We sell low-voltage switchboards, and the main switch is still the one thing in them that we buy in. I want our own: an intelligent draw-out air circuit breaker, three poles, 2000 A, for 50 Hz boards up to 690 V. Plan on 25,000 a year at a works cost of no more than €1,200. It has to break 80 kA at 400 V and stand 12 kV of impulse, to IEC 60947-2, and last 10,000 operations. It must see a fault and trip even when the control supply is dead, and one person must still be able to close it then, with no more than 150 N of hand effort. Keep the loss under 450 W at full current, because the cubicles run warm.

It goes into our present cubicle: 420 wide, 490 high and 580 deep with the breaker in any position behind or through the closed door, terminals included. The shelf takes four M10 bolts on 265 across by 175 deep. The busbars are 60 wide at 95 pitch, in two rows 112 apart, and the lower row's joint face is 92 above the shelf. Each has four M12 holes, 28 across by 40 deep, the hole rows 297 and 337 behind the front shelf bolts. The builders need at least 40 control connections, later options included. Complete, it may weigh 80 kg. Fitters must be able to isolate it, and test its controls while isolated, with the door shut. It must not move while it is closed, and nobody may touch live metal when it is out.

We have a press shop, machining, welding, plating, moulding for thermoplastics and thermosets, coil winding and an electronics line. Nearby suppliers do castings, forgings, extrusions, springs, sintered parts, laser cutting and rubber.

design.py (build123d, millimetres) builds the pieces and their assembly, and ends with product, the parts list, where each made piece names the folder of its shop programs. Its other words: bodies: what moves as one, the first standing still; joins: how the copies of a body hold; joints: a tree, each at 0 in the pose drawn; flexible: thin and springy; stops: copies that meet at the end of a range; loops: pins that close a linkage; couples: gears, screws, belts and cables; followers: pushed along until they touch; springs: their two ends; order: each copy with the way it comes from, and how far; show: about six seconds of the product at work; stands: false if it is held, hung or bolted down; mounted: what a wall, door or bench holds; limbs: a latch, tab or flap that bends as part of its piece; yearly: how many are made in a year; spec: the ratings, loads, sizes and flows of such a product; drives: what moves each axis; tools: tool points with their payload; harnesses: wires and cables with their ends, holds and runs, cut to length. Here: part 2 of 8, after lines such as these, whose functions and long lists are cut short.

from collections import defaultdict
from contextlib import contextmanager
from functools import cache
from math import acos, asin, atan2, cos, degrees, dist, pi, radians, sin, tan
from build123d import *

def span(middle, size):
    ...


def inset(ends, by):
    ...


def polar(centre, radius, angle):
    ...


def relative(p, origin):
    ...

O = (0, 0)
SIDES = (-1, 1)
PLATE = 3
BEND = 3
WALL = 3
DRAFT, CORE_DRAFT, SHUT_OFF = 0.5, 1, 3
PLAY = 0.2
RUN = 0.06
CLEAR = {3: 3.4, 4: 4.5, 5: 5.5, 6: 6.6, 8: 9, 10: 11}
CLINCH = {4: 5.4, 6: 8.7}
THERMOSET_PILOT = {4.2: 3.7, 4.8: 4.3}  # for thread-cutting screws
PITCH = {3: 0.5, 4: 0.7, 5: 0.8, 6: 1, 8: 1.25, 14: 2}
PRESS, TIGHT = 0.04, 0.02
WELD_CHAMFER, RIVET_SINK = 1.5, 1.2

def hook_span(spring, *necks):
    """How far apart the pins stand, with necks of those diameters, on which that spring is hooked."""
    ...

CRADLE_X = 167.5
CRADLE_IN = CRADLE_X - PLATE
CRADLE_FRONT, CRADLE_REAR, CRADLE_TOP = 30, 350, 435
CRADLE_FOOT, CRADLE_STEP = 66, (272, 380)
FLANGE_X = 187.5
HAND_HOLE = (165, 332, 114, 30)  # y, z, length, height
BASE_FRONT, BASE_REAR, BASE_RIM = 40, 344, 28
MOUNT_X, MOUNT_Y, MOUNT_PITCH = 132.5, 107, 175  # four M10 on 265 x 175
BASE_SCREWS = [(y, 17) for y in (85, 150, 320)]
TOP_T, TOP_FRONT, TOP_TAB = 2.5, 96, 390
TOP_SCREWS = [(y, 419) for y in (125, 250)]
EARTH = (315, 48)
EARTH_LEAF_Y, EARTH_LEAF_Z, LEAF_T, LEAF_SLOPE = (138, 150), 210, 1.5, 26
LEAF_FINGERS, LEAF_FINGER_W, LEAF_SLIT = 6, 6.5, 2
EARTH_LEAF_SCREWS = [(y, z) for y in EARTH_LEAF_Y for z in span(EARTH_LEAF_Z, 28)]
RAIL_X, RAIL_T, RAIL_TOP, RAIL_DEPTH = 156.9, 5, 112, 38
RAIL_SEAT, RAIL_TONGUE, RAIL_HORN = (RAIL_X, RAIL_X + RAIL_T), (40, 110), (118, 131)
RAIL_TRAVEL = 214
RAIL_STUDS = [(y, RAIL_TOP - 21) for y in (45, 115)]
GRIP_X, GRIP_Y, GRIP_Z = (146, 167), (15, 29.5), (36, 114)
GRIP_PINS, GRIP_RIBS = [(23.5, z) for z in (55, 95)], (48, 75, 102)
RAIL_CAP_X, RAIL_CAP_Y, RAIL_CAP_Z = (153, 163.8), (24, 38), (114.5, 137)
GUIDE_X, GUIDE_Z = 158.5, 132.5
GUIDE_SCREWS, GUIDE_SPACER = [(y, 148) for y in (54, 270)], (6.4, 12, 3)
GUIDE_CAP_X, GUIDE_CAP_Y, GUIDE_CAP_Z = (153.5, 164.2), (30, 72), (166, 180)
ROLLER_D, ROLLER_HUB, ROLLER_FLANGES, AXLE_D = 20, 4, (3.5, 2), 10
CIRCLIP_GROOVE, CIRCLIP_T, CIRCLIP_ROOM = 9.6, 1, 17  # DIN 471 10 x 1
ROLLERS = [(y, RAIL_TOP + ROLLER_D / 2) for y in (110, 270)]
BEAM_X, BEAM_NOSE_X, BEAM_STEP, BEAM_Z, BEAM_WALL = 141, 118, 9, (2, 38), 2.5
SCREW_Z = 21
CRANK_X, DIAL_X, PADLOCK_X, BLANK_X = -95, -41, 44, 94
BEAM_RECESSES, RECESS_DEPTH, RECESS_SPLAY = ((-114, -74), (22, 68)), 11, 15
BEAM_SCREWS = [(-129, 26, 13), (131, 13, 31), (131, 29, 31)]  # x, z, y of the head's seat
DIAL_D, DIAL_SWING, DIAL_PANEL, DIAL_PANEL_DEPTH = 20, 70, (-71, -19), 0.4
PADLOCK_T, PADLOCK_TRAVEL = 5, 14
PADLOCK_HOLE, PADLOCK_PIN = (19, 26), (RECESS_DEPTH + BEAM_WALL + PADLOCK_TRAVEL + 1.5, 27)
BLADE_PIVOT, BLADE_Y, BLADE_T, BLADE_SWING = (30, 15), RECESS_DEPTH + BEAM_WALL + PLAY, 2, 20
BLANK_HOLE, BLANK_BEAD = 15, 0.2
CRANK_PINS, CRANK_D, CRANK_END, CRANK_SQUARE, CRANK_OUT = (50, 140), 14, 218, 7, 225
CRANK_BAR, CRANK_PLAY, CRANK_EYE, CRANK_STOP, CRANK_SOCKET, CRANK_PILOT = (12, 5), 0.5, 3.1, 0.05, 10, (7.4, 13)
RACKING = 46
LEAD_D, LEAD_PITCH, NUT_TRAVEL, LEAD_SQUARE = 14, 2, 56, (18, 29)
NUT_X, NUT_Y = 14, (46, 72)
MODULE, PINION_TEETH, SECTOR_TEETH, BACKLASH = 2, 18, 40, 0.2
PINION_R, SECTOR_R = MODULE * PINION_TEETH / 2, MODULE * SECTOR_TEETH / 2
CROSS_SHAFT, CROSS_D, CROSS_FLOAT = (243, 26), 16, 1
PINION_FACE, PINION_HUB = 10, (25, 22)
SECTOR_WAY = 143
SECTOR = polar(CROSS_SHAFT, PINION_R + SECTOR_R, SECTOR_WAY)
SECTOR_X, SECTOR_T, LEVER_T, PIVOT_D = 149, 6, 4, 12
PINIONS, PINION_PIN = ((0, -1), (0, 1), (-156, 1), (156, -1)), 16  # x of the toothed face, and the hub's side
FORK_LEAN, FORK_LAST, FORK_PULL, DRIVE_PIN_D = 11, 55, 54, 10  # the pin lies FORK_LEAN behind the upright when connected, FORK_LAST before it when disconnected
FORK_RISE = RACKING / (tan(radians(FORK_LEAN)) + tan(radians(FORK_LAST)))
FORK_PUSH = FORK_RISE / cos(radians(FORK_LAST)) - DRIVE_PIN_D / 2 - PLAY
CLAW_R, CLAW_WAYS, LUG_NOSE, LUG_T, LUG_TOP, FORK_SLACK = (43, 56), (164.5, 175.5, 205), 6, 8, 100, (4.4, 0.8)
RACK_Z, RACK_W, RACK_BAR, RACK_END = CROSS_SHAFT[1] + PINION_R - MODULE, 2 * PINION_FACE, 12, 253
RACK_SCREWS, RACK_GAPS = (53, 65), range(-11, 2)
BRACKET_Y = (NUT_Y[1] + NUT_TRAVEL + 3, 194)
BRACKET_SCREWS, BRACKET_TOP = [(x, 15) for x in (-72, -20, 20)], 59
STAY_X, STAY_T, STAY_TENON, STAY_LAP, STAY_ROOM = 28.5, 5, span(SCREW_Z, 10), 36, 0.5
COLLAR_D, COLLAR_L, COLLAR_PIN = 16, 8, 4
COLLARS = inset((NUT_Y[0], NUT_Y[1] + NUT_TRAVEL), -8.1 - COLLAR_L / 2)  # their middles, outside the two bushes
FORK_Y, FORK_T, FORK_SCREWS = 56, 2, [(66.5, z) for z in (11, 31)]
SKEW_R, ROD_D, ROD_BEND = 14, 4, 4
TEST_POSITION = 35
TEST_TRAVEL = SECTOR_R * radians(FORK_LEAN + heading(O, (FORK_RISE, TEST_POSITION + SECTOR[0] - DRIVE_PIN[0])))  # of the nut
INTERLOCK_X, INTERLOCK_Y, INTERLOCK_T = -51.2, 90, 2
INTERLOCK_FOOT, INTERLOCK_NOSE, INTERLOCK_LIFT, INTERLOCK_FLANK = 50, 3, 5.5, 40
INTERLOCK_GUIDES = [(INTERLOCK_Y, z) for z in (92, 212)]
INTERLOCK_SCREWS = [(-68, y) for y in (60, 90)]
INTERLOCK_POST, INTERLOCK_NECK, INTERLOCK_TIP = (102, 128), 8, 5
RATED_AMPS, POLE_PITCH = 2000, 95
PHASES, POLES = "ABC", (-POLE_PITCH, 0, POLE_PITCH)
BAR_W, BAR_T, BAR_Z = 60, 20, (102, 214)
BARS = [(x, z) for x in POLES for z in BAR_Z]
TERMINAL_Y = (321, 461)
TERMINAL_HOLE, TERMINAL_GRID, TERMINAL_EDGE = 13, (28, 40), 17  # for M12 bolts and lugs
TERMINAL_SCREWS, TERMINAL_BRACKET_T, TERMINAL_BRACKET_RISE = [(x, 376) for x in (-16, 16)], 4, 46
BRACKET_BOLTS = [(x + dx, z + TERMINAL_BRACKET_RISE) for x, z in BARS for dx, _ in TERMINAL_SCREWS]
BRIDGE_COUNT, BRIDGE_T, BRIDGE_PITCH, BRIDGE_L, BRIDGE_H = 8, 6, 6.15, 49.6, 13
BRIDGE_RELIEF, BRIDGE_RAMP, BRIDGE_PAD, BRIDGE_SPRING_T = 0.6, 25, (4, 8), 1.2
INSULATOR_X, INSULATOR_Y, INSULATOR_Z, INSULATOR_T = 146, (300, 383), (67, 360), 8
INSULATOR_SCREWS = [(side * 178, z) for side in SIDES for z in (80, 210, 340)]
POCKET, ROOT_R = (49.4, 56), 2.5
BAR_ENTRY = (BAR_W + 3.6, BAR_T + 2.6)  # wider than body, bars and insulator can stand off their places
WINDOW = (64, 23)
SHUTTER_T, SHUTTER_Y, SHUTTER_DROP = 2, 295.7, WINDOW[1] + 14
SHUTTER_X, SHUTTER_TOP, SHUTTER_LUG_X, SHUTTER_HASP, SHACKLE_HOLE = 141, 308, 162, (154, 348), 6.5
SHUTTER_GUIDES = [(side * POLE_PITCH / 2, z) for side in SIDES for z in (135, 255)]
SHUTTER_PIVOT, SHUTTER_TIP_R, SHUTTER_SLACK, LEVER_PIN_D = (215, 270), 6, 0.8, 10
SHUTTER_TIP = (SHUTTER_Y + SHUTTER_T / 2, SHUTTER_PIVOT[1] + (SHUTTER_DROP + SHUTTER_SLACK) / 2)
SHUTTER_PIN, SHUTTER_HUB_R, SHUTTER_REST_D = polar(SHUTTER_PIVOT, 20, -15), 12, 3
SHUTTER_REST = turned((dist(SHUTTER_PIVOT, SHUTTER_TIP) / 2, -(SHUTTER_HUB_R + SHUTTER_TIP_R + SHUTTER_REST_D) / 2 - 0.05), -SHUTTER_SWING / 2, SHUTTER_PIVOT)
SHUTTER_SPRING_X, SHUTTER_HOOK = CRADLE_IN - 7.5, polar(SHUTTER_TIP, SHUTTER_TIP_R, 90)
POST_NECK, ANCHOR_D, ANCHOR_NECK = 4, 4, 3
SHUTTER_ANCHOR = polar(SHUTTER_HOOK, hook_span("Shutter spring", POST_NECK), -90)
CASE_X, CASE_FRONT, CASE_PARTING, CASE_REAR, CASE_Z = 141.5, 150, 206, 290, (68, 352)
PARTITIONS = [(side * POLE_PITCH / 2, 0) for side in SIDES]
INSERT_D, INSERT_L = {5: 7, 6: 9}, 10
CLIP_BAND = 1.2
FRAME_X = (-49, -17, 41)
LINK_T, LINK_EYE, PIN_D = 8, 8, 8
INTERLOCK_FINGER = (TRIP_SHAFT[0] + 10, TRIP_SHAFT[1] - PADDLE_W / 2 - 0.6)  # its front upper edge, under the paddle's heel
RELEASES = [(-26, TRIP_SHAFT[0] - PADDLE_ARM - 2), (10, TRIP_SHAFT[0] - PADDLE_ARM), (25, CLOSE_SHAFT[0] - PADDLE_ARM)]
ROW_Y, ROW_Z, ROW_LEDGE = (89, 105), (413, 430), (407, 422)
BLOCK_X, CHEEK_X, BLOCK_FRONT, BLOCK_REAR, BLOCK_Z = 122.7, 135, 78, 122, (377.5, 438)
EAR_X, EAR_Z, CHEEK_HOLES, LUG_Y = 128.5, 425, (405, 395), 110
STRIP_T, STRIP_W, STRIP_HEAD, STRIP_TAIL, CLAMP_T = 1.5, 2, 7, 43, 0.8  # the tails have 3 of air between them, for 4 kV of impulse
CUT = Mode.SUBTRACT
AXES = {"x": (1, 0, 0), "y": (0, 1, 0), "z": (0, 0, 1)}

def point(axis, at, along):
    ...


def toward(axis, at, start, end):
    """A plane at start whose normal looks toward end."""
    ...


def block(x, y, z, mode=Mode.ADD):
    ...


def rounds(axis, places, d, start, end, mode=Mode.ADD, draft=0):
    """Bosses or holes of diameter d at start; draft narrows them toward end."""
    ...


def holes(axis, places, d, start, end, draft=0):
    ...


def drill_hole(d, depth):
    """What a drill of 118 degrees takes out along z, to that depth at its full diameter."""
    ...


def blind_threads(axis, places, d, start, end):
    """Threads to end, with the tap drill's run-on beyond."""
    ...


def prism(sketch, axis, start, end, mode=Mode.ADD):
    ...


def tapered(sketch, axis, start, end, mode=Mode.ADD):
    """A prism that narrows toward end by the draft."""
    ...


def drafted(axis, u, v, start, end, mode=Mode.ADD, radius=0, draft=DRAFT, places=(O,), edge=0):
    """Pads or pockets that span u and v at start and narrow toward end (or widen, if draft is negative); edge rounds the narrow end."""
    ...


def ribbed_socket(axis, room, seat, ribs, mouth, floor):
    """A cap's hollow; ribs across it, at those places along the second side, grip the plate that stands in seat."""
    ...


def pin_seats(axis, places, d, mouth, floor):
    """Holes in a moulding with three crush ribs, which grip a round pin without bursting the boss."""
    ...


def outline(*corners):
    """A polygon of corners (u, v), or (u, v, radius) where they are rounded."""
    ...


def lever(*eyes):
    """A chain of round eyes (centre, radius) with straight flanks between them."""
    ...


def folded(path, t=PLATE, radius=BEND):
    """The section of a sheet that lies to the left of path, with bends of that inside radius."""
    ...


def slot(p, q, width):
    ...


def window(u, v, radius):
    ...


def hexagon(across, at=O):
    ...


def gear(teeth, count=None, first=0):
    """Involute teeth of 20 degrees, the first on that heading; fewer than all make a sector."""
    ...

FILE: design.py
def stepped(start, *steps, bore=0, edge=0.4):
    """A turned shape along z: steps (diameter, z of its end), with both ends chamfered."""
    corners, z = [], start
    for d, end in steps:
        corners += [(d / 2, z), (d / 2, end)]
        z = end
    (a, _), (b, _) = corners[0], corners[-1]
    if edge:
        corners = [(a - edge, start), (a, start + edge), *corners[1:-1], (b, z - edge), (b - edge, z)]
    revolve(Plane.XZ * outline((bore / 2, start), *corners, (bore / 2, z)), Axis.Z)


def riveted(blank, d, *steps):
    """A stud whose tenon of diameter d is spun flush into a countersink behind its plate; the blank's tenon is longer by that metal."""
    flare = RIVET_SINK ** 2 * (6 * d + 4 * RIVET_SINK) / (3 * d * d)
    stepped(-PLATE - flare * blank, (d, 0), *steps)
    if not blank:
        with Locations((0, 0, RIVET_SINK / 2 - PLATE)):
            Cone(d / 2 + RIVET_SINK, d / 2, RIVET_SINK)


def rivet_holes(axis, places, d, back, face):
    """Holes for riveted studs that stand on face, countersunk from the back."""
    deep = RIVET_SINK + abs(face - back) - PLATE
    holes(axis, places, d, back, face)
    with Locations([toward(axis, at, back, face).location for at in places]):
        Cone(d / 2 + deep, d / 2, deep, align=(Align.CENTER, Align.CENTER, Align.MIN), mode=CUT)


def wire(d, radius, *corners):
    with BuildLine(mode=Mode.PRIVATE) as path:
        FilletPolyline(*corners, radius=radius)
    with BuildSketch(Plane(corners[0], z_dir=Vector(corners[1]) - Vector(corners[0])), mode=Mode.PRIVATE) as section:
        Circle(d / 2)
    sweep(section.sketch, path.wire())


def left_hand(piece):
    with BuildPart() as other:
        add(piece)
        mirror(about=Plane.YZ, mode=Mode.REPLACE)
    return other.part


# Standard parts. The breaker shakes at each stroke, so machine screws have a locking patch on their thread (DIN 267-28),
# but for those of the control terminals, the earth and the fascia. Pan screws are of class 4.8, which the tapped plates outlast.

HEADS = {
    "ISO7045": {3: (5.6, 2.4), 4: (8, 3.1), 5: (9.5, 3.7)},
    "ISO7380": {4: (7.6, 2.2), 5: (9.5, 2.75), 6: (10.5, 3.3)},
    "ISO4762": {5: (8.5, 5), 6: (10, 6)},
    "ISO4017": {6: (10, 4), 8: (13, 5.3), 10: (16, 6.4)},
    "TAPPING": {2.2: (4.2, 1.8), 2.9: (5.5, 2.4), 3.5: (6.6, 2.9), 4.2: (8, 3.5), 4.8: (9.1, 4)},
}
NUTS = {4: (7, 3.2), 6: (10, 5.2), 10: (16, 8.4)}
CLINCH_NUTS = {4: (7.9, 2), 6: (11, 4)}
WASHERS = {3: (3.2, 7, 0.5), 4: (4.3, 9, 0.8), 5: (5.3, 10, 1), 6: (6.4, 12, 1.6), 10: (10.5, 20, 2), 12: (13, 24, 2.5)}
LOCK_WASHERS = {4: (4.1, 7.6, 0.9), 10: (10.2, 18.1, 2.2)}
CLIPS = {5: (11, 0.7), 6: (12, 0.7), 8: (16, 1), 9: (18.5, 1.1)}
BUSHES = {10: (16, 8, 22), 12: (18, 8, 24), 16: (22, 16, 28), 20: (26, 15, 32)}
BUSH_FLANGE = 3


@cache
def make_screw(kind, d, length):
    across, high = HEADS[kind][d]
    tip, lead = (0.1 * d, 0.8 * d) if kind == "TAPPING" else (d / 2 - min(0.12 * d, 0.6), min(0.12 * d, 0.6))
    shank = [(0, -length), (tip, -length), (d / 2, lead - length), (d / 2, 0)]
    with BuildPart() as screw:
        if kind == "ISO4017":
            revolve(Plane.XZ * outline(*shank, (0.58 * across, 0), (0.58 * across, 0.85 * high), (0.49 * across, high), (0, high)), Axis.Z)
            prism(hexagon(across), "z", -length, high, Mode.INTERSECT)
        elif kind == "ISO4762":
            revolve(Plane.XZ * outline(*shank, (across / 2, 0), (across / 2, 0.9 * high), (0.45 * across, high), (0, high)), Axis.Z)
        else:
            revolve(Plane.XZ * outline(*shank, (across / 2, 0), (across / 2, high, high * (0.85 if kind == "ISO7380" else 0.6)), (0, high)), Axis.Z)
        if kind in ("ISO4762", "ISO7380"):
            prism(hexagon(d - 1 if kind == "ISO4762" else d - 2), "z", 0.45 * high, high, CUT)
        elif kind != "ISO4017":
            wing = outline((-0.28 * across, high), (-0.12 * across, 0.45 * high), (0.12 * across, 0.45 * high), (0.28 * across, high))
            for axis in "xy":
                prism(wing, axis, -0.06 * across, 0.06 * across, CUT)
    return screw.part


@cache
def make_nut(d):
    across, high = NUTS[d]
    with BuildPart() as nut:
        stepped(0, (1.16 * across, high), bore=d, edge=0.085 * across)
        prism(hexagon(across), "z", 0, high, Mode.INTERSECT)
    return nut.part


@cache
def make_clinch_nut(d):
    with BuildPart() as nut:
        stepped(-0.9, (CLINCH[d], 0), CLINCH_NUTS[d], bore=d, edge=0)
    return nut.part


@cache
def make_tube(bore, outside, length):
    with BuildPart() as tube:
        stepped(0, (outside, length), bore=bore, edge=0)
    return tube.part


@cache
def make_lock_washer(d):
    bore, outside, t = LOCK_WASHERS[d]
    with BuildPart() as washer:
        stepped(0, (outside, t), bore=bore, edge=0)
        block((0, outside), span(0, t / 2), (0, t), CUT)
    return washer.part


def make_spring(wire_d, outside, fitted):
    return make_tube(outside - 2 * wire_d, outside, fitted)


@cache
def make_dowel(d, length):
    with BuildPart() as dowel:
        stepped(0, (d, length), edge=0.1 * d)
    return dowel.part


@cache
def make_anchor_pin(length):
    neck = span(length - ANCHOR_NECK, 1.4)
    with BuildPart() as pin:
        stepped(0, (4 + PRESS, length / 2), (4, neck[0]), (2.8, neck[1]), (4, length))
    return pin.part


@cache
def make_spring_pin(d, length):
    with BuildPart() as pin:
        stepped(-length, (d, 0), bore=0.6 * d, edge=0.1 * d)
        block(span(0, 0.12 * d), (-d, 0), (-length, 0), CUT)
    return pin.part


@cache
def make_clip(groove):
    outside, t = CLIPS[groove]
    with BuildPart() as clip:
        stepped(0, (outside, t), bore=groove, edge=0)
        block((0, outside), span(0, 0.85 * groove), (0, t), CUT)
    return clip.part


@cache
def make_circlip():
    with BuildPart() as ring:
        rounds("z", [(0, 0.35)], CIRCLIP_GROOVE + 2.9, 0, CIRCLIP_T)
        for side in SIDES:
            prism(slot((side * 2.7, -4), (side * 2.7, -6), 2.8), "z", 0, CIRCLIP_T)
            holes("z", [(side * 2.7, -6)], 1.5, 0, CIRCLIP_T)
        holes("z", [O], CIRCLIP_GROOVE, 0, CIRCLIP_T)
        block(span(0, 2.4), (-CIRCLIP_ROOM, 0), (0, CIRCLIP_T), CUT)
    return ring.part


@cache
def make_bush(bore):
    outside, length, flange = BUSHES[bore]
    with BuildPart() as bush:
        stepped(BUSH_FLANGE - length, (outside, 0), (flange, BUSH_FLANGE), bore=bore)
    return bush.part


@cache
def make_insert(d):
    outside = INSERT_D[d]
    with BuildPart() as insert:
        stepped(0, (outside, 3.5), (outside - PITCH[d], 6), (outside, INSERT_L), bore=d, edge=0)
    return insert.part


@cache
def make_wire_clip(bore, wide, reach, hole):
    axis, half = [(0, bore / 2 + CLIP_BAND)], wide / 2
    with BuildPart() as band:
        rounds("y", axis, bore + 2 * CLIP_BAND, -half, half)
        prism(outline((0, -half), (reach + half, -half, half - 1), (reach + half, half, half - 1), (0, half)), "z", 0, 2 * CLIP_BAND)
        holes("y", axis, bore, -half, half)
        holes("z", [(reach, 0)], hole, 0, 2 * CLIP_BAND)
    return band.part


def clip_end(d, groove, at, land=1.5):
    """Steps of a journal that ends at an E-clip."""
    width = CLIPS[groove][1] + 0.05
    return (d - RUN, at), (groove, at + width), (d - RUN, at + width + land)


# Cradle frame


@cache
def make_cradle_side_right():
    step_y, step_z = CRADLE_STEP
    y, z, length, height = HAND_HOLE
    with BuildPart() as side:
        prism(outline((CRADLE_FRONT, GRIP_Z[0] + 4, 6), (CRADLE_FOOT, 0, 6), (step_y + 20, 0), (step_y + 20, step_z), (step_y, step_z, 6), (step_y, CRADLE_TOP, 6), (CRADLE_FRONT, CRADLE_TOP, 30)), "x", CRADLE_IN, CRADLE_X)
        prism(folded([(CRADLE_X, step_y + 20), (CRADLE_X, CRADLE_REAR - PLATE), (FLANGE_X, CRADLE_REAR - PLATE)]), "z", 0, step_z)
        prism(window(span(y, length), span(z, height), 10), "x", CRADLE_IN, CRADLE_X, CUT)
        for places, d in (
            (BASE_SCREWS + TOP_SCREWS + GUIDE_SCREWS + [SHUTTER_PIVOT], CLEAR[6]),
            (RAIL_STUDS, CLEAR[8]),
            ([SECTOR], PIVOT_D),
            ([SHUTTER_ANCHOR], 5),
            ([SHUTTER_REST], SHUTTER_REST_D),
            ([EARTH], CLEAR[10]),
            (EARTH_LEAF_SCREWS, 4),
            ([CROSS_SHAFT], BUSHES[12][0]),
        ):
            holes("x", places, d, CRADLE_IN, CRADLE_X)
        holes("y", INSULATOR_SCREWS[3:], CLINCH[6], CRADLE_REAR - PLATE, CRADLE_REAR)
    return side.part


@cache
def make_cradle_side_left():
    return left_hand(make_cradle_side_right())


@cache
def make_base():
    start = CRADLE_FOOT
    with BuildPart() as base:
        prism(folded([(-CRADLE_IN, BASE_RIM), (-CRADLE_IN, 0), (CRADLE_IN, 0), (CRADLE_IN, BASE_RIM)]), "y", start, BASE_REAR)
        prism(folded([(BASE_FRONT, BEAM_Z[1]), (BASE_FRONT, 0), (start, 0)]), "x", -BEAM_X, BEAM_X)
        for side in SIDES:
            prism(window(span(side * CRADLE_IN, 20), (SECTOR[0] - 30, CROSS_SHAFT[0] + 22), 3), "z", 0, BASE_RIM, CUT)
        holes("x", BASE_SCREWS, CLINCH[6], -CRADLE_IN, CRADLE_IN)
        rear = MOUNT_Y + MOUNT_PITCH
        holes("z", [(-MOUNT_X, MOUNT_Y), (MOUNT_X, rear)], CLEAR[10], 0, PLATE)
        prism(slot((MOUNT_X - 3, MOUNT_Y), (MOUNT_X + 3, MOUNT_Y), CLEAR[10]), "z", 0, PLATE, CUT)
        prism(slot((-MOUNT_X, rear - 3), (-MOUNT_X, rear + 3), CLEAR[10]), "z", 0, PLATE, CUT)
        holes("z", [(x, at + y) for at in BRACKET_Y for x, y in BRACKET_SCREWS] + INTERLOCK_SCREWS, 5, 0, PLATE)
        for x, d in ((0, BUSHES[10][0]), (DIAL_X, 4.3), (CRANK_X, CRANK_D + 0.4)):
            holes("y", [(x, SCREW_Z)], d, BASE_FRONT, BASE_FRONT + PLATE)
        holes("y", [(x, z) for x, z, _ in BEAM_SCREWS], 5, BASE_FRONT, BASE_FRONT + PLATE)
    return base.part


@cache
def make_top_plate():
    start, under = TOP_FRONT + 9, CRADLE_TOP - TOP_T
    with BuildPart() as top:
        prism(folded([(CRADLE_IN, CRADLE_TOP - 26), (CRADLE_IN, CRADLE_TOP), (-CRADLE_IN, CRADLE_TOP), (-CRADLE_IN, CRADLE_TOP - 26)], TOP_T), "y", start, CRADLE_STEP[0] - 6)
        prism(folded([(start, CRADLE_TOP), (TOP_FRONT, CRADLE_TOP), (TOP_FRONT, TOP_TAB)], TOP_T), "x", 0.5 - CRADLE_IN, CRADLE_IN - 0.5)
        prism(window(span(0, 2 * BLOCK_X + 0.6), (TOP_FRONT - 10, BLOCK_REAR + 2), 1.5), "z", TOP_TAB, CRADLE_TOP, CUT)
        for side in SIDES:
            block(span(side * CRADLE_IN, 15), (start - TOP_T, start), (under, CRADLE_TOP), CUT)  # bend relief
            holes("y", [(side * EAR_X, EAR_Z)], 5, TOP_FRONT, TOP_FRONT + TOP_T)
            holes("y", [(side * EAR_X, CHEEK_HOLES[0])], 3, TOP_FRONT, TOP_FRONT + TOP_T)
            holes("z", [(side * EAR_X, LUG_Y)], CLEAR[4], under, CRADLE_TOP)
        holes("x", TOP_SCREWS, CLINCH[6], -CRADLE_IN, CRADLE_IN)
    return top.part


@cache
def make_earth_contact():  # wipes the body's side plate in all three positions
    (first, second), pitch = EARTH_LEAF_Y, LEAF_FINGER_W + LEAF_SLIT
    rise = CRADLE_IN - CASE_X - PLATE - LEAF_T + BEND / cos(radians(LEAF_SLOPE)) - BEND
    root = (second + 7, 0)
    crest = polar(root, rise / sin(radians(LEAF_SLOPE)), LEAF_SLOPE)
    with BuildPart() as leaf:
        prism(folded([(first - 6, 0), root, crest, polar(crest, 14, -LEAF_SLOPE)], LEAF_T), "x", *span(0, LEAF_FINGERS * pitch - LEAF_SLIT))
        for k in range(1, LEAF_FINGERS):
            prism(Pos(root) * Rot(0, 0, LEAF_SLOPE) * window((4, 4 * rise), span(0, 2 * rise), 0), "x", *span((k - LEAF_FINGERS / 2) * pitch, LEAF_SLIT), CUT)
        holes("z", [(z - EARTH_LEAF_Z, y) for y, z in EARTH_LEAF_SCREWS], CLEAR[4], 0, LEAF_T)
    return leaf.part


# Rails and guides


@cache
def make_rail():
    foot, tongue, horn = RAIL_TOP - RAIL_DEPTH, GRIP_Y[0] + 2.5, RAIL_CAP_Y[0] + 2
    front_stop, rear_stop = ROLLERS[0][0] - RACKING - ROLLER_D / 2, ROLLERS[1][0] + ROLLER_D / 2
    with BuildPart() as rail:
        prism(outline(
            (tongue, RAIL_TONGUE[0], 1), (36, RAIL_TONGUE[0], 3), (46, foot, 6), (343, foot, 3), (343, RAIL_TOP, 3),
            (rear_stop + 16, RAIL_TOP, 3), (rear_stop + 12, 128, 3), (rear_stop, 128, 3), (rear_stop, RAIL_TOP, 3),
            (front_stop, RAIL_TOP, 3), (front_stop, RAIL_HORN[1], 3), (horn, RAIL_HORN[1], 1), (horn, RAIL_HORN[0], 1),
            (RAIL_CAP_Y[1] + 3, RAIL_HORN[0], 2.5), (RAIL_CAP_Y[1] + 3, RAIL_TONGUE[1], 2.5), (tongue, RAIL_TONGUE[1], 1)), "z", 0, RAIL_T)
        (first, z), (second, _) = RAIL_STUDS
        prism(slot((first + 0.15, z), (second + RAIL_TRAVEL - 0.15, z), 12.2), "z", 0, RAIL_T, CUT)
        holes("z", GRIP_PINS, 3, 0, RAIL_T)
    return rail.part


@cache
def make_rail_grip_right():
    (front, rear), (low, high) = GRIP_Y, inset(GRIP_Z, 1.8)
    with BuildPart() as grip:
        drafted("y", GRIP_X, GRIP_Z, rear, front, radius=2, edge=1.2)
        drafted("y", RAIL_SEAT, RAIL_TONGUE, front + 2.5, rear, CUT, draft=-DRAFT)
        drafted("y", (GRIP_X[0] + 2.5, RAIL_X - 1.4), inset(GRIP_Z, 2.4), rear, front + 2.5, CUT, 0.8, edge=0.5)
        for ends in zip((low, *GRIP_RIBS), (*GRIP_RIBS, high)):
            drafted("y", (RAIL_X + 1, GRIP_X[1] - 2.5), inset(ends, 0.6), rear, front + 2.5, CUT, 0.8, edge=0.5)
        holes("x", GRIP_PINS, 3, GRIP_X[1], RAIL_X - 4)
    return grip.part


@cache
def make_rail_grip_left():
    return left_hand(make_rail_grip_right())


@cache
def make_rail_cap_right():
    with BuildPart() as cap:
        drafted("y", RAIL_CAP_X, RAIL_CAP_Z, RAIL_CAP_Y[1], RAIL_CAP_Y[0], radius=1.5, edge=1)
        ribbed_socket("y", (inset(RAIL_CAP_X, 1.6), inset(RAIL_CAP_Z, 1.8)), (RAIL_SEAT, RAIL_HORN), inset(RAIL_HORN, 3), RAIL_CAP_Y[1], RAIL_CAP_Y[0] + 2)
    return cap.part


@cache
def make_rail_cap_left():
    return left_hand(make_rail_cap_right())


@cache
def make_upper_guide():
    front, rear = inset(GUIDE_CAP_Y, 3)
    top = GUIDE_CAP_Z[1] - 3
    with BuildPart() as guide:
        prism(outline((front, 142, 2), (50, GUIDE_Z, 6), (288, GUIDE_Z, 3), (288, 160, 3), (rear, 160, 3), (rear, top), (front, top)), "z", 0, PLATE)
        holes("z", GUIDE_SCREWS, CLINCH[6], 0, PLATE)
    return guide.part


@cache
def make_guide_cap():
    across = (GUIDE_CAP_X[0] - GUIDE_X, GUIDE_CAP_X[1] - GUIDE_X)
    along, height = span(0, GUIDE_CAP_Y[1] - GUIDE_CAP_Y[0]), GUIDE_CAP_Z[1] - GUIDE_CAP_Z[0]
    with BuildPart() as cap:
        drafted("z", across, along, 0, height, radius=1, edge=0.6)
        ribbed_socket("z", (inset(across, 2), inset(along, 2)), ((0, PLATE), inset(along, 3)), (-12, 0, 12), 0, height - 3)
    return cap.part


@cache
def make_rail_stud():
    neck = CRADLE_IN - RAIL_X + PLAY
    with BuildPart() as stud:
        stepped(0, (11.9, neck), (20, neck + 3), bore=8)
    return stud.part


@cache
def make_pivot_stud(lever_t, collar_d, bolt, spigot):
    collar = CRADLE_IN - SECTOR_X - lever_t - 0.1
    with BuildPart() as stud:
        stepped(-spigot, *[(PIVOT_D - RUN, 0)] * (spigot > 0), (collar_d, collar), *clip_end(PIVOT_D, 9, collar + lever_t + PLAY, 2))
        blind_threads("z", [O], bolt, -spigot, 1.5 * bolt - spigot)
    return stud.part


@cache
def make_spring_post():  # a spring's hook lies in its neck
    with BuildPart() as post:
        stepped(-PLATE, (5 + PRESS, 0), (8, 3.6), (POST_NECK, 11.4), (7, 13))
    return post.part


# Front beam


def beam_recess(across, up, depth, mode):
    """A tub behind the beam's face, with splayed sides."""
    floor = window(inset(across, depth * tan(radians(RECESS_SPLAY))), inset(up, depth * tan(radians(2 * DRAFT))), 0)
    loft([Plane.XZ * window(across, up, 0), Plane.XZ.offset(-depth) * floor], ruled=True, mode=mode)


@cache
def make_beam():
    inner_z, floor = inset(BEAM_Z, BEAM_WALL), RECESS_DEPTH + BEAM_WALL
    with BuildPart() as beam:
        drafted("y", span(0, 2 * BEAM_X), BEAM_Z, BASE_FRONT, BEAM_STEP, radius=2)
        drafted("y", span(0, 2 * BEAM_NOSE_X), inset(BEAM_Z, 0.6), BEAM_STEP, 0, radius=1)
        drafted("y", (BEAM_X - 8, BEAM_X + 7), (9, 31), BASE_FRONT, BEAM_STEP + 1, radius=5)
        drafted("y", span(0, 2 * (BEAM_X - BEAM_WALL)), inner_z, BASE_FRONT, BEAM_STEP + BEAM_WALL, CUT, 1)
        drafted("y", (BEAM_X, BEAM_X + 4.5), (12, 28), BASE_FRONT, BEAM_STEP + 1 + BEAM_WALL, CUT, 1.5)
        drafted("y", (CRANK_X, BEAM_NOSE_X - BEAM_WALL), inset(inner_z, 0.6), BEAM_STEP + BEAM_WALL, BEAM_WALL, CUT, 1, edge=0.7)
        for ends in BEAM_RECESSES:
            beam_recess(inset(ends, -BEAM_WALL), inset(BEAM_Z, 1), floor, Mode.ADD)
            beam_recess(ends, inset(BEAM_Z, 2.6), RECESS_DEPTH, CUT)
        rounds("y", [(0, SCREW_Z)], 20, BEAM_WALL, floor, draft=DRAFT)
        holes("y", [(0, SCREW_Z)], 16, 0, floor, DRAFT)
        holes("y", [(CRANK_X, SCREW_Z)], CRANK_D + 0.4, RECESS_DEPTH, floor)
        block(DIAL_PANEL, (0, DIAL_PANEL_DEPTH), inset(BEAM_Z, 2.6), CUT)
        rounds("y", [(DIAL_X, SCREW_Z)], DIAL_D, 0, DIAL_PANEL_DEPTH)
        holes("y", [(DIAL_X, SCREW_Z)], 9.4, 0, BEAM_WALL)
        holes("y", [(BLANK_X, SCREW_Z)], BLANK_HOLE, 0, BEAM_WALL)
        block(span(PADLOCK_X, PADLOCK_T + 0.4), (RECESS_DEPTH, floor), inset(BEAM_Z, 3.3), CUT)
        ways = [(PADLOCK_X + side * (PADLOCK_T / 2 + 1.2), z) for side in SIDES for z in inset(BEAM_Z, 4)]
        drafted("y", span(0, 2), span(0, 6), floor, BASE_FRONT - 1, places=ways)  # of the padlock slide
        rounds("y", [BLADE_PIVOT], 6, floor, floor + 8.5, draft=DRAFT)
        holes("y", [BLADE_PIVOT], 3, floor + 8.5, floor, DRAFT)
        drafted("y", (2 - BEAM_NOSE_X, 4.3 - BEAM_NOSE_X), inset(inner_z, 0.6), floor, 6, CUT, 0.9, edge=0.6)  # cores the nose's left end
        for x, z, seat in BEAM_SCREWS:
            rounds("y", [(x, z)], 14.6, BEAM_STEP + BEAM_WALL, seat + WALL, draft=DRAFT)
        x, _, seat = BEAM_SCREWS[-1]
        drafted("y", (x - 3, BEAM_X - 1), inset(BEAM_Z, 1), BEAM_STEP + BEAM_WALL, seat + WALL)  # joins the two deep bosses to the walls
        holes("y", [(BEAM_X - 4, z) for z in inset(BEAM_Z, 3.8)], 3.4, BASE_FRONT, BEAM_STEP + BEAM_WALL, DRAFT)
        for x, z, seat in BEAM_SCREWS:
            rounds("y", [(x, z)], 11, seat + WALL, BASE_FRONT, draft=DRAFT)
            holes("y", [(x, z)], 10.6, BEAM_STEP, seat, DRAFT)
            holes("y", [(x, z)], 6, BASE_FRONT, seat, DRAFT)
        tapered(lever(((BEAM_X - 4.5, SCREW_Z), 2.2), ((BEAM_X, SCREW_Z), 4.2)), "y", BASE_FRONT, BEAM_STEP + 1 + BEAM_WALL, CUT)
        for way in (180 - DIAL_SWING / 2, 180, 180 + DIAL_SWING / 2):  # ticks: connected, test, disconnected
            prism(slot(*[polar((DIAL_X, SCREW_Z), DIAL_D / 2 + r, way) for r in (1.5, 4)], 1.4), "y", 0, DIAL_PANEL_DEPTH + 0.4, CUT)
    return beam.part


@cache
def make_dial():
    with BuildPart() as dial:
        stepped(0, (DIAL_D, 2.5))
        rounds("z", [O], 9, 0, -12, draft=DRAFT)
        extrude(Pos(0, 0, 2.5) * lever(((-7, 0), 2), ((8.2, 0), 1)), 3, dir=AXES["z"], taper=2)
        pin_seats("z", [O], ROD_D, -12, 0)
    return dial.part


@cache
def make_blanking_plug():
    neck = BLANK_HOLE / 2 + PRESS
    bead = (neck + BLANK_BEAD, -BEAM_WALL - 0.6)  # springs out behind the beam's wall
    with BuildPart() as plug:
        revolve(Plane.XZ * outline(O, (6.2, 0, 0.5), (6.3, -6), (7.3, -6), bead, (neck, -BEAM_WALL), (neck, 0), (9, 0), (9, 1.4), (8.4, 2), (0, 2)), Axis.Z)
    return plug.part

@cache
def make_padlock_slide():
    y, rise = BLADE_Y + BLADE_T / 2, (PADLOCK_X - BLADE_PIVOT[0]) * tan(radians(BLADE_SWING / 2))
    with BuildPart() as slide:
        prism(window((-1, BASE_FRONT), inset(BEAM_Z, 3.5), 1.5), "z", 0, PADLOCK_T)
        holes("z", [(6.5, PADLOCK_HOLE[1])], 6, 0, PADLOCK_T)  # for a fingertip
        holes("z", [PADLOCK_HOLE], 8, 0, PADLOCK_T)
        holes("z", [PADLOCK_PIN], 3, 0, PADLOCK_T)
        prism(slot((y, BLADE_PIVOT[1] - rise), (y + PADLOCK_TRAVEL, BLADE_PIVOT[1] + rise), 5.6), "z", 0, PADLOCK_T, CUT)  # swings the blade
    return slide.part


@cache
def make_locking_blade():  # falls across the crank hole when the padlock slide is drawn
    x, z = BLADE_PIVOT
    height = SCREW_Z + 11 - z
    with BuildPart() as blade:
        prism(lever((O, 6.5), ((13 - x, height), 2.7), ((-2 - x, height), 2.7)), "z", 0, BLADE_T)
        prism(slot(O, polar(O, PADLOCK_X - x + 5, -BLADE_SWING / 2), 4), "z", 0, BLADE_T)
        holes("z", [O], 6 + PLAY, 0, BLADE_T)
    return blade.part


def crank_fork(pin, side):
    """The slot, open to that side, in which the crank's arm folds, and the hole of its pin."""
    wide, thick = CRANK_BAR
    block(span(0, thick + CRANK_PLAY), span(0, 20), (pin - side * (wide / 2 + CRANK_STOP), pin + side * wide), CUT)
    holes("x", [(0, pin)], 3, *span(0, CRANK_D))


@cache
def make_crank_grip():
    pin = CRANK_PINS[0]
    with BuildPart() as grip:
        stepped(-2, (15.5, 5), (12, 8), (16, RECESS_DEPTH), (CRANK_D, pin + 6), edge=1.2)
        crank_fork(pin, 1)
    return grip.part


@cache
def make_crank_arm():  # a square corner at each end stops the joint when straight, a flank when folded
    (first, second), half = CRANK_PINS, CRANK_BAR[0] / 2
    with BuildPart() as arm:
        prism(outline((first - half, -half, 0.5), (second + half, -half, half), (second + half, half, 0.5), (first - half, half, half)), "z", 0, CRANK_BAR[1])
        holes("z", [(first, 0), (second, 0)], CRANK_EYE, 0, CRANK_BAR[1])
    return arm.part


@cache
def make_crank_shank():
    pin, floor = CRANK_PINS[1], CRANK_END - CRANK_SOCKET
    with BuildPart() as shank:
        stepped(pin - 6, (CRANK_D, CRANK_END), edge=1)
        crank_fork(pin, -1)
        block(span(0, CRANK_SQUARE + PLAY / 2), span(0, CRANK_SQUARE + PLAY / 2), (floor, CRANK_END), CUT)
        add(toward("z", O, CRANK_END, floor) * drill_hole(*CRANK_PILOT), mode=CUT)  # the broach's pilot hole and chip room
    return shank.part


# Racking drive


@cache
def make_lead_screw():
    start, end, journal = NUT_Y[0] + 0.1, NUT_Y[1] + NUT_TRAVEL - 0.1, (10 - RUN) / 2
    with BuildPart() as screw:
        stepped(LEAD_SQUARE[0], (2 * journal, COLLARS[1] + COLLAR_L / 2 + 1))
        stepped(start, (LEAD_D, end), edge=1.2)
        holes("y", [(0, at) for at in COLLARS], COLLAR_PIN, *span(0, LEAD_D))
        for side in SIDES:  # square for the crank
            flat = span(side * (CRANK_SQUARE / 2 + 1.5), 3)
            block(flat, span(0, 12), LEAD_SQUARE, CUT)
            block(span(0, 12), flat, LEAD_SQUARE, CUT)
    return screw.part


@cache
def make_thrust_collar():
    """Takes the thrust when the nut is wound against a bush, so that base and bracket aren't spread."""
    with BuildPart() as collar:
        stepped(-COLLAR_L / 2, (COLLAR_D, COLLAR_L / 2), bore=10)
        holes("y", [O], COLLAR_PIN, *span(0, COLLAR_D))
    return collar.part


@cache
def make_nut_block():
    with BuildPart() as nut:
        block(span(0, 2 * NUT_X), NUT_Y, (PLATE + PLAY / 2, RACK_Z))
        holes("y", [(0, SCREW_Z)], LEAD_D, *NUT_Y)
        blind_threads("z", [(0, y) for y in RACK_SCREWS], 5, RACK_Z, RACK_Z - 9.5)
        blind_threads("x", FORK_SCREWS, 4, -NUT_X, 7.5 - NUT_X)
    return nut.part


@cache
def make_rack():
    pitch, slope = pi * MODULE, tan(radians(20))
    gap = (pitch + BACKLASH) / 4
    with BuildPart() as rack:
        block(span(0, RACK_W), (NUT_Y[0], RACK_END), (RACK_Z, RACK_Z + RACK_BAR))
        for k in RACK_GAPS:
            y = CROSS_SHAFT[0] + k * pitch
            mouth, root = gap + MODULE * slope, gap - 1.25 * MODULE * slope
            prism(outline((y - mouth, RACK_Z), (y + mouth, RACK_Z), (y + root, RACK_Z + 2.25 * MODULE), (y - root, RACK_Z + 2.25 * MODULE)), "x", -RACK_W, RACK_W, CUT)
        holes("z", [(0, y) for y in RACK_SCREWS], CLEAR[5], RACK_Z, RACK_Z + RACK_BAR)
    return rack.part


@cache
def make_screw_bracket():
    with BuildPart() as bracket:
        prism(folded([(0, BRACKET_TOP), (0, PLATE), (24, PLATE)]), "x", CRANK_X - 14, 40)
        for x, d in ((0, BUSHES[10][0]), (DIAL_X, 4.3), (CRANK_X, CRANK_D + 0.4)):
            holes("y", [(x, SCREW_Z)], d, 0, PLATE)
        block(span(0, RACK_W + 0.4), (0, PLATE), (RACK_Z - 1, RACK_Z + RACK_BAR + 0.1), CUT)
        for side in SIDES:
            for ends in (inset(STAY_TENON, -STAY_ROOM), (STAY_LAP, BRACKET_TOP)):
                block(span(side * STAY_X, STAY_T + PLAY), (0, PLATE), ends, CUT)
        holes("z", BRACKET_SCREWS, CLEAR[5], PLATE, 2 * PLATE)
    return bracket.part


@cache
def make_shaft_stay():
    """Carries the cross shaft beside the rack, and leads the rack's thrust back into both screw brackets."""
    (first, second), (low, high), (y, z), foot = BRACKET_Y, STAY_TENON, CROSS_SHAFT, 11
    shoulder, (near, far) = first + PLATE, inset((second, second + PLATE), -0.1)
    with BuildPart() as stay:
        prism(outline(
            (first - 2, low, 1), (shoulder, low), (shoulder, foot), (near, foot), (near, STAY_LAP), (far, STAY_LAP), (far, foot), (y + 16, foot, 8), (y + 16, z + 14, 8),
            (far + 15, BRACKET_TOP, 8), (near - 15, BRACKET_TOP, 8), (shoulder, high + 8), (shoulder, high), (first - 2, high, 1)), "z", 0, STAY_T)
        holes("z", [CROSS_SHAFT], CROSS_D + 0.5, 0, STAY_T)
    return stay.part


@cache
def make_cross_shaft():
    shoulder = CRADLE_IN - BUSH_FLANGE - CROSS_FLOAT / 2
    with BuildPart() as shaft:
        stepped(-shoulder - 9, (12 - RUN, -shoulder), (CROSS_D - RUN / 2, shoulder), (12 - RUN, shoulder + 9))
        holes("y", [(0, x + way * PINION_PIN) for x, way in PINIONS], 5, -8, 8)
    return shaft.part


@cache
def make_pinion():
    with BuildPart() as pinion:
        prism(gear(PINION_TEETH, first=90), "z", 0, PINION_FACE)
        rounds("z", [O], PINION_HUB[0], PINION_FACE, PINION_HUB[1])
        holes("z", [O], CROSS_D, 0, PINION_HUB[1])
        holes("y", [(0, PINION_PIN)], 5, -13, 13)
    return pinion.part


def sector_claw():
    (inner, outer), (tip, crest, heel) = CLAW_R, CLAW_WAYS
    floor = 180 + degrees(asin((LUG_NOSE + 2) / inner))
    throat = polar(O, inner, floor)
    with BuildSketch(mode=Mode.PRIVATE) as claw:
        with BuildLine():
            CenterArc(O, outer, tip, heel - tip)
            Polyline(polar(O, outer, heel), polar(O, SECTOR_R - 2 * MODULE, 235), (0, throat[1]), throat)
            CenterArc(O, inner, crest, floor - crest)
            Line(polar(O, inner, crest), polar(O, outer, tip))
        make_face()
        for corner, radius in ((throat, 4), (polar(O, inner, crest), 4), (polar(O, outer, tip), 0.8), (polar(O, outer, heel), 8)):
            fillet(claw.vertices().sort_by_distance((*corner, 0))[0], radius)
    return claw.sketch


@cache
def make_racking_sector():
    """The short prong waits until the claw has dropped, pushes the drive pin out and then passes under it; the long one dips to let it by, and fetches it back with its flank."""
    step, way, half = 360 / SECTOR_TEETH, 90 - FORK_LEAN, DRIVE_PIN_D / 2 + 0.3
    in_mesh = SECTOR_WAY + 180 + (SECTOR_WAY - 90) % (360 / PINION_TEETH) * PINION_TEETH / SECTOR_TEETH + step / 2
    with BuildSketch(mode=Mode.PRIVATE) as fork:
        add(window((0, FORK_PULL), (-17, 0), 0))
        Circle(FORK_PUSH, mode=Mode.INTERSECT)
        add(window((0, FORK_PULL), (0, 14), 0))
        add(outline((21, half, 4), (21, -half - FORK_SLACK[0], 4), (FORK_PUSH, -half - FORK_SLACK[1]), (2 * FORK_PULL, 0), (2 * FORK_PULL, half)), mode=CUT)
        fillet(fork.vertices().filter_by_position(Axis.X, FORK_RISE, FORK_PULL), 2)
    with BuildPart() as sector:
        prism(gear(SECTOR_TEETH, 13, in_mesh - 11 * step), "z", 0, SECTOR_T)
        rounds("z", [O], 36, 0, SECTOR_T)
        prism(Rot(0, 0, way) * fork.sketch, "z", 0, SECTOR_T)
        prism(sector_claw(), "z", 0, SECTOR_T)
        fillet(sector.edges().filter_by(Axis.Z).sort_by_distance((-16, -LUG_NOSE - 2, SECTOR_T / 2))[0], 2.5)  # the claw's root
        holes("z", [O], PIVOT_D, 0, SECTOR_T)
    return sector.part


def indicator_path():
    """The fork turns the rod to the dial's three ticks at the nut's connected, test and disconnected places."""
    first, test, last = (Vector(point("y", polar(O, SKEW_R, -k * DIAL_SWING / 2), FORK_Y + FORK_T / 2 + travel)) for k, travel in enumerate((0, TEST_TRAVEL, NUT_TRAVEL)))
    run = last - test
    return (0, -PLAY, 0), (0, 46.5, 0), first - (0, 4, 0), test - run * 0.4, last + run * 0.3, (0, BRACKET_Y[0] - 4, 0), (0, BRACKET_Y[0] + 7, 0)


@cache
def make_indicator_rod():
    with BuildPart() as rod:
        wire(ROD_D, ROD_BEND, *indicator_path())
    return rod.part


@cache
def make_indicator_fork():
    with BuildPart() as fork:
        prism(folded([(DIAL_X + 7, FORK_Y), (-NUT_X, FORK_Y), (-NUT_X, NUT_Y[1])], FORK_T, 2), "z", 5, 37)
        prism(slot((DIAL_X, SCREW_Z), (DIAL_X + 18, SCREW_Z), 5.7), "y", FORK_Y, FORK_Y + FORK_T, CUT)
        holes("x", FORK_SCREWS, CLEAR[4], -NUT_X, -NUT_X - FORK_T)
    return fork.part


# Racking interlock: on both sides of the test position a cam lifts a bar, which holds the trip shaft turned


@cache
def make_interlock_cam():
    left, right = span(INTERLOCK_X + INTERLOCK_T / 2, PLATE)
    low, high = INTERLOCK_FOOT, INTERLOCK_FOOT + INTERLOCK_LIFT
    first, last = INTERLOCK_Y - TEST_POSITION + 3.5, INTERLOCK_Y - 1.5
    run = INTERLOCK_LIFT / tan(radians(INTERLOCK_FLANK))
    second, crest = INTERLOCK_Y - TEST_POSITION - 3.5, INTERLOCK_Y - RACKING - 4  # the rise beyond the test position
    front, rear, tip = BASE_FRONT + 10, INTERLOCK_Y + 10, crest - 1.4 * run  # its front flank lifts the bar as the body is pushed in
    with BuildPart() as cam:
        prism(folded([(INTERLOCK_SCREWS[0][0] - 9, PLATE), (right, PLATE), (right, 20)]), "y", front, rear)
        prism(outline(
            (front, 20), (rear, 20), (rear, low, 2), (last, low, 2), (last - run, high, 4), (first + run, high, 4), (first, low, 2),
            (second, low, 2), (second - run, high, 4), (crest, high, 4), (tip, high - 1.4 * INTERLOCK_LIFT, 2), (tip, low - 7, 2), (front, low - 12, 3)), "x", left, right)
        holes("z", INTERLOCK_SCREWS, CLEAR[5], PLATE, 2 * PLATE)
    return cam.part


@cache
def make_interlock_bar():
    outer, inner, tip = INTERLOCK_X, INTERLOCK_X + INTERLOCK_T, RELEASES[0][0] + 3
    (front, rear), (finger, top) = span(INTERLOCK_Y, 16), INTERLOCK_FINGER
    y, lug = INTERLOCK_POST[0], INTERLOCK_POST[1] + hook_span("Interlock spring", POST_NECK)
    with BuildPart() as bar:
        prism(lever(((INTERLOCK_Y, INTERLOCK_FOOT + INTERLOCK_NOSE), INTERLOCK_NOSE), ((INTERLOCK_Y, 70), 8)), "x", outer, inner)
        prism(outline((front, 70), (rear, 70), (rear, top, 8), (finger + 7, top), (finger + 7, top - INTERLOCK_NECK), (finger + 10, top - INTERLOCK_NECK, 2), (front, top - 16, 4)), "x", outer, inner)
        prism(folded([(outer, finger + 7), (outer, finger), (tip, finger)], INTERLOCK_T, 2), "z", top - INTERLOCK_NECK, top)
        prism(outline((outer + 8, top - INTERLOCK_NECK), (tip - 9, top - INTERLOCK_TIP, 3), (tip, top - INTERLOCK_TIP), (tip, top - INTERLOCK_NECK)), "y", finger, finger + INTERLOCK_T, CUT)
        prism(folded([(inner, rear), (inner, y + 1), (outer - 9, y + 1)], INTERLOCK_T, 1.6), "z", lug, lug + 8)
        holes("y", [(FRAME_X[0] - 7.5, lug + 3.5)], 2.5, y - 1, y + 1)  # for the spring's hook
        for _, z in INTERLOCK_GUIDES:
            prism(slot((INTERLOCK_Y, z - 0.1), (INTERLOCK_Y, z - INTERLOCK_LIFT), 8.3), "x", outer, inner, CUT)
    return bar.part


# Rear contacts and shutter


@cache
def make_rear_insulator():
    front, rear = INSULATOR_Y
    back, (low, high) = CRADLE_REAR + INSULATOR_T, inset(INSULATOR_Z, 5)
    with BuildPart() as wall:
        drafted("y", span(0, 2 * FLANGE_X), INSULATOR_Z, CRADLE_REAR, back, radius=6)
        drafted("y", span(0, 2 * INSULATOR_X), INSULATOR_Z, CRADLE_REAR, front, radius=8)
        drafted("y", span(0, 2 * INSULATOR_X - 12), inset(INSULATOR_Z, 6), front, CRADLE_REAR, CUT, 4)
        drafted("y", span(0, BAR_W + 12), span(0, POCKET[1] + 12), CRADLE_REAR, front, radius=3, places=BARS)
        drafted("y", span(0, 6), inset(INSULATOR_Z, 3), CRADLE_REAR, front, places=PARTITIONS)
        rounds("y", SHUTTER_GUIDES, 12, CRADLE_REAR, front, draft=DRAFT)
        drafted("y", span(0, 6), inset(INSULATOR_Z, 6), back, rear, radius=2, places=[(k * POLE_PITCH / 2, 0) for k in (-3, -1, 1, 3)])  # phase barriers
        drafted("y", span(0, 3 * POLE_PITCH), span(0, 6), back, rear - 14, places=[(0, z) for z in (180, 290, 335)])
        for floor, reach in ((CRADLE_REAR, INSULATOR_X - 5), (back, INSULATOR_X + 5)):  # the walls' roots are rounded
            edges = wall.faces().filter_by(Axis.Y).filter_by_position(Axis.Y, *span(floor, PLAY)).edges()
            fillet([edge for edge in edges if all(abs(end.X) < reach and low < end.Z < high for end in edge.vertices())], ROOT_R)
        for side in SIDES:
            x, out, y = side * INSULATOR_X, side * (ROOT_R + 0.5), CRADLE_REAR - ROOT_R - 0.5
            cove = outline((x - out, y), (x - side * 0.1, y), (x, CRADLE_REAR, ROOT_R), (x + out, CRADLE_REAR), (x - out, back))
            prism(cove, "z", *inset(INSULATOR_Z, 9))
        drafted("y", span(0, BAR_W + 0.4), span(0, BAR_T + 0.3), back, front, CUT, draft=-DRAFT, places=BARS)
        drafted("y", span(0, BAR_ENTRY[0]), span(0, BAR_ENTRY[1]), TERMINAL_Y[0], front, CUT, draft=-DRAFT, places=BARS)
        drafted("y", span(0, POCKET[0]), span(0, POCKET[1]), CRADLE_REAR, front, CUT, draft=-DRAFT, places=BARS)
        holes("y", INSULATOR_SCREWS + BRACKET_BOLTS, CLEAR[6] + PLAY, CRADLE_REAR, back, DRAFT)
        holes("y", SHUTTER_GUIDES, THERMOSET_PILOT[4.2], front, front + 13, DRAFT)
    return wall.part


@cache
def make_terminal():
    length = TERMINAL_Y[1] - TERMINAL_Y[0]
    with BuildPart() as bar:
        block(span(0, BAR_W), (0, length), span(0, BAR_T))
        with Locations((0, length - TERMINAL_EDGE - TERMINAL_GRID[1] / 2)), GridLocations(*TERMINAL_GRID, 2, 2):
            Hole(TERMINAL_HOLE / 2)
        holes("z", [(x, y - TERMINAL_Y[0]) for x, y in TERMINAL_SCREWS], 6, -BAR_T / 2, BAR_T / 2)
    return bar.part


@cache
def make_terminal_bracket():  # holds a terminal against the push of the bar
    back, t = CRADLE_REAR + INSULATOR_T, TERMINAL_BRACKET_T
    with BuildPart() as bracket:
        prism(folded([(back, TERMINAL_BRACKET_RISE + 9), (back, BAR_T / 2), (TERMINAL_SCREWS[0][1] + 9, BAR_T / 2)], t, 5), "x", *span(0, BAR_W - 8))
        fillet(bracket.edges().filter_by(Axis.Y).group_by(Axis.Z)[-1] + bracket.edges().filter_by(Axis.Z).group_by(Axis.Y)[-1], 4)
        holes("z", TERMINAL_SCREWS, CLEAR[6], BAR_T / 2, BAR_T / 2 + t)
        holes("y", [(x, TERMINAL_BRACKET_RISE) for x, _ in TERMINAL_SCREWS], CLEAR[6], back, back + t)
    return bracket.part


@cache
def make_bridge_finger():
    """With the bar drawn, it rests by its relief on the terminal's front edge, and its ramp stands ready for the bar."""
    end, (toe, heel) = BRIDGE_L / 2, BRIDGE_PAD
    with BuildPart() as finger:
        with BuildSketch():
            add(outline((0, BRIDGE_RELIEF), (end - heel - 3, BRIDGE_RELIEF), (end - heel, 0), (end - toe, 0, 4), (end, toe * tan(radians(BRIDGE_RAMP)), 2), (end, BRIDGE_H, 3), (0, BRIDGE_H)))
            mirror(about=Plane.YZ)
        extrude(amount=BRIDGE_T)
    return finger.part


@cache
def make_bridge_spring():
    foot = (POCKET[1] - BAR_T) / 2 + BRIDGE_L / 2 * tan(radians(DRAFT)) - BRIDGE_H - BRIDGE_SPRING_T
    front, rear = span(0, BRIDGE_L)
    with BuildPart() as spring:
        prism(folded([(front, foot), (0, -0.4), (rear, foot)], BRIDGE_SPRING_T, 20), "x", *span(0, POCKET[0] - PLAY))
        with GridLocations(BRIDGE_PITCH, 1, BRIDGE_COUNT - 1, 1):
            Box(1.5, BRIDGE_L - 9, 20, mode=CUT)  # a leaf for each finger, which it presses with 55 N
    return spring.part


@cache
def make_screen():
    with BuildPart() as screen:
        prism(window(span(0, 2 * INSULATOR_X - 2), inset(INSULATOR_Z, 1), 8), "z", 0, SHUTTER_T)
        for x, z in BARS:
            prism(window(span(x, WINDOW[0]), span(z, WINDOW[1]), 2), "z", 0, SHUTTER_T, CUT)
        holes("z", SHUTTER_GUIDES, CLEAR[4], 0, SHUTTER_T)
        x, z = SHUTTER_HASP[0], SHUTTER_HASP[1] - SHUTTER_DROP  # ears, to which the closed shutter is padlocked
        for side in SIDES:
            prism(window(sorted((side * (INSULATOR_X - 8), side * SHUTTER_LUG_X)), span(z, 16), 3), "z", 0, SHUTTER_T)
            holes("z", [(side * x, z)], SHACKLE_HOLE, 0, SHUTTER_T)
    return screen.part


@cache
def make_shutter():
    """The levers lift it by its lugs, on which two springs pull it shut and hold it so."""
    under, top, inner = SHUTTER_HOOK[1], SHUTTER_HASP[1] + 8, SHUTTER_X - 6
    half = [(SHUTTER_X, BAR_Z[0] + WINDOW[1] / 2, 4), (SHUTTER_X, under, 3), (SHUTTER_LUG_X, under, 2), (SHUTTER_LUG_X, top, 4), (inner, top, 4), (inner, SHUTTER_TOP, 4)]
    with BuildPart() as shutter:
        prism(outline(*half, *[(-x, z, r) for x, z, r in half[::-1]]), "z", 0, SHUTTER_T)
        for x in POLES:
            prism(window(span(x, WINDOW[0]), span(BAR_Z[1], WINDOW[1]), 2), "z", 0, SHUTTER_T, CUT)
        for x, z in SHUTTER_GUIDES:
            prism(slot((x, z + 0.1), (x, z + SHUTTER_DROP - 0.15), 8.3), "z", 0, SHUTTER_T, CUT)
        holes("z", [(side * SHUTTER_SPRING_X, under + 4.5) for side in SIDES], 3, 0, SHUTTER_T)  # for the springs' hooks
        holes("z", [(side * SHUTTER_HASP[0], SHUTTER_HASP[1]) for side in SIDES], SHACKLE_HOLE, 0, SHUTTER_T)
    return shutter.part


@cache
def make_shutter_guide():
    with BuildPart() as guide:
        stepped(0, (8, 2.5), (14, 4), bore=CLEAR[4], edge=0)
    return guide.part


@cache
def make_shutter_lever():
    pin, tip = (relative(p, SHUTTER_PIVOT) for p in (SHUTTER_PIN, SHUTTER_TIP))
    with BuildPart() as arm:
        prism(lever((pin, 9), (O, SHUTTER_HUB_R), (tip, SHUTTER_TIP_R)), "z", 0, LEVER_T)
        for at, d in ((O, PIVOT_D), (pin, PIN_D)):
            holes("z", [at], d, 0, LEVER_T)
    return arm.part


@cache
def make_lever_pin():  # its nose rides on the body's ramp
    with BuildPart() as stud:
        stepped(CASE_X + PLATE + 0.3 - SECTOR_X, (LEVER_PIN_D, 0), (PIN_D + PRESS, LEVER_T + 0.4))
    return stud.part


# Control terminals


def terminal_steps():
    """The terminal block's front, from its foot to its top."""
    (low, high), (first, second) = ROW_LEDGE, (y + STRIP_T for y in ROW_Y)
    return (BLOCK_FRONT, BLOCK_Z[0]), (BLOCK_FRONT, 397), (first - 8, low - 0.1), (first, low), (first, high - 0.2), (second, high), (second, BLOCK_Z[1])
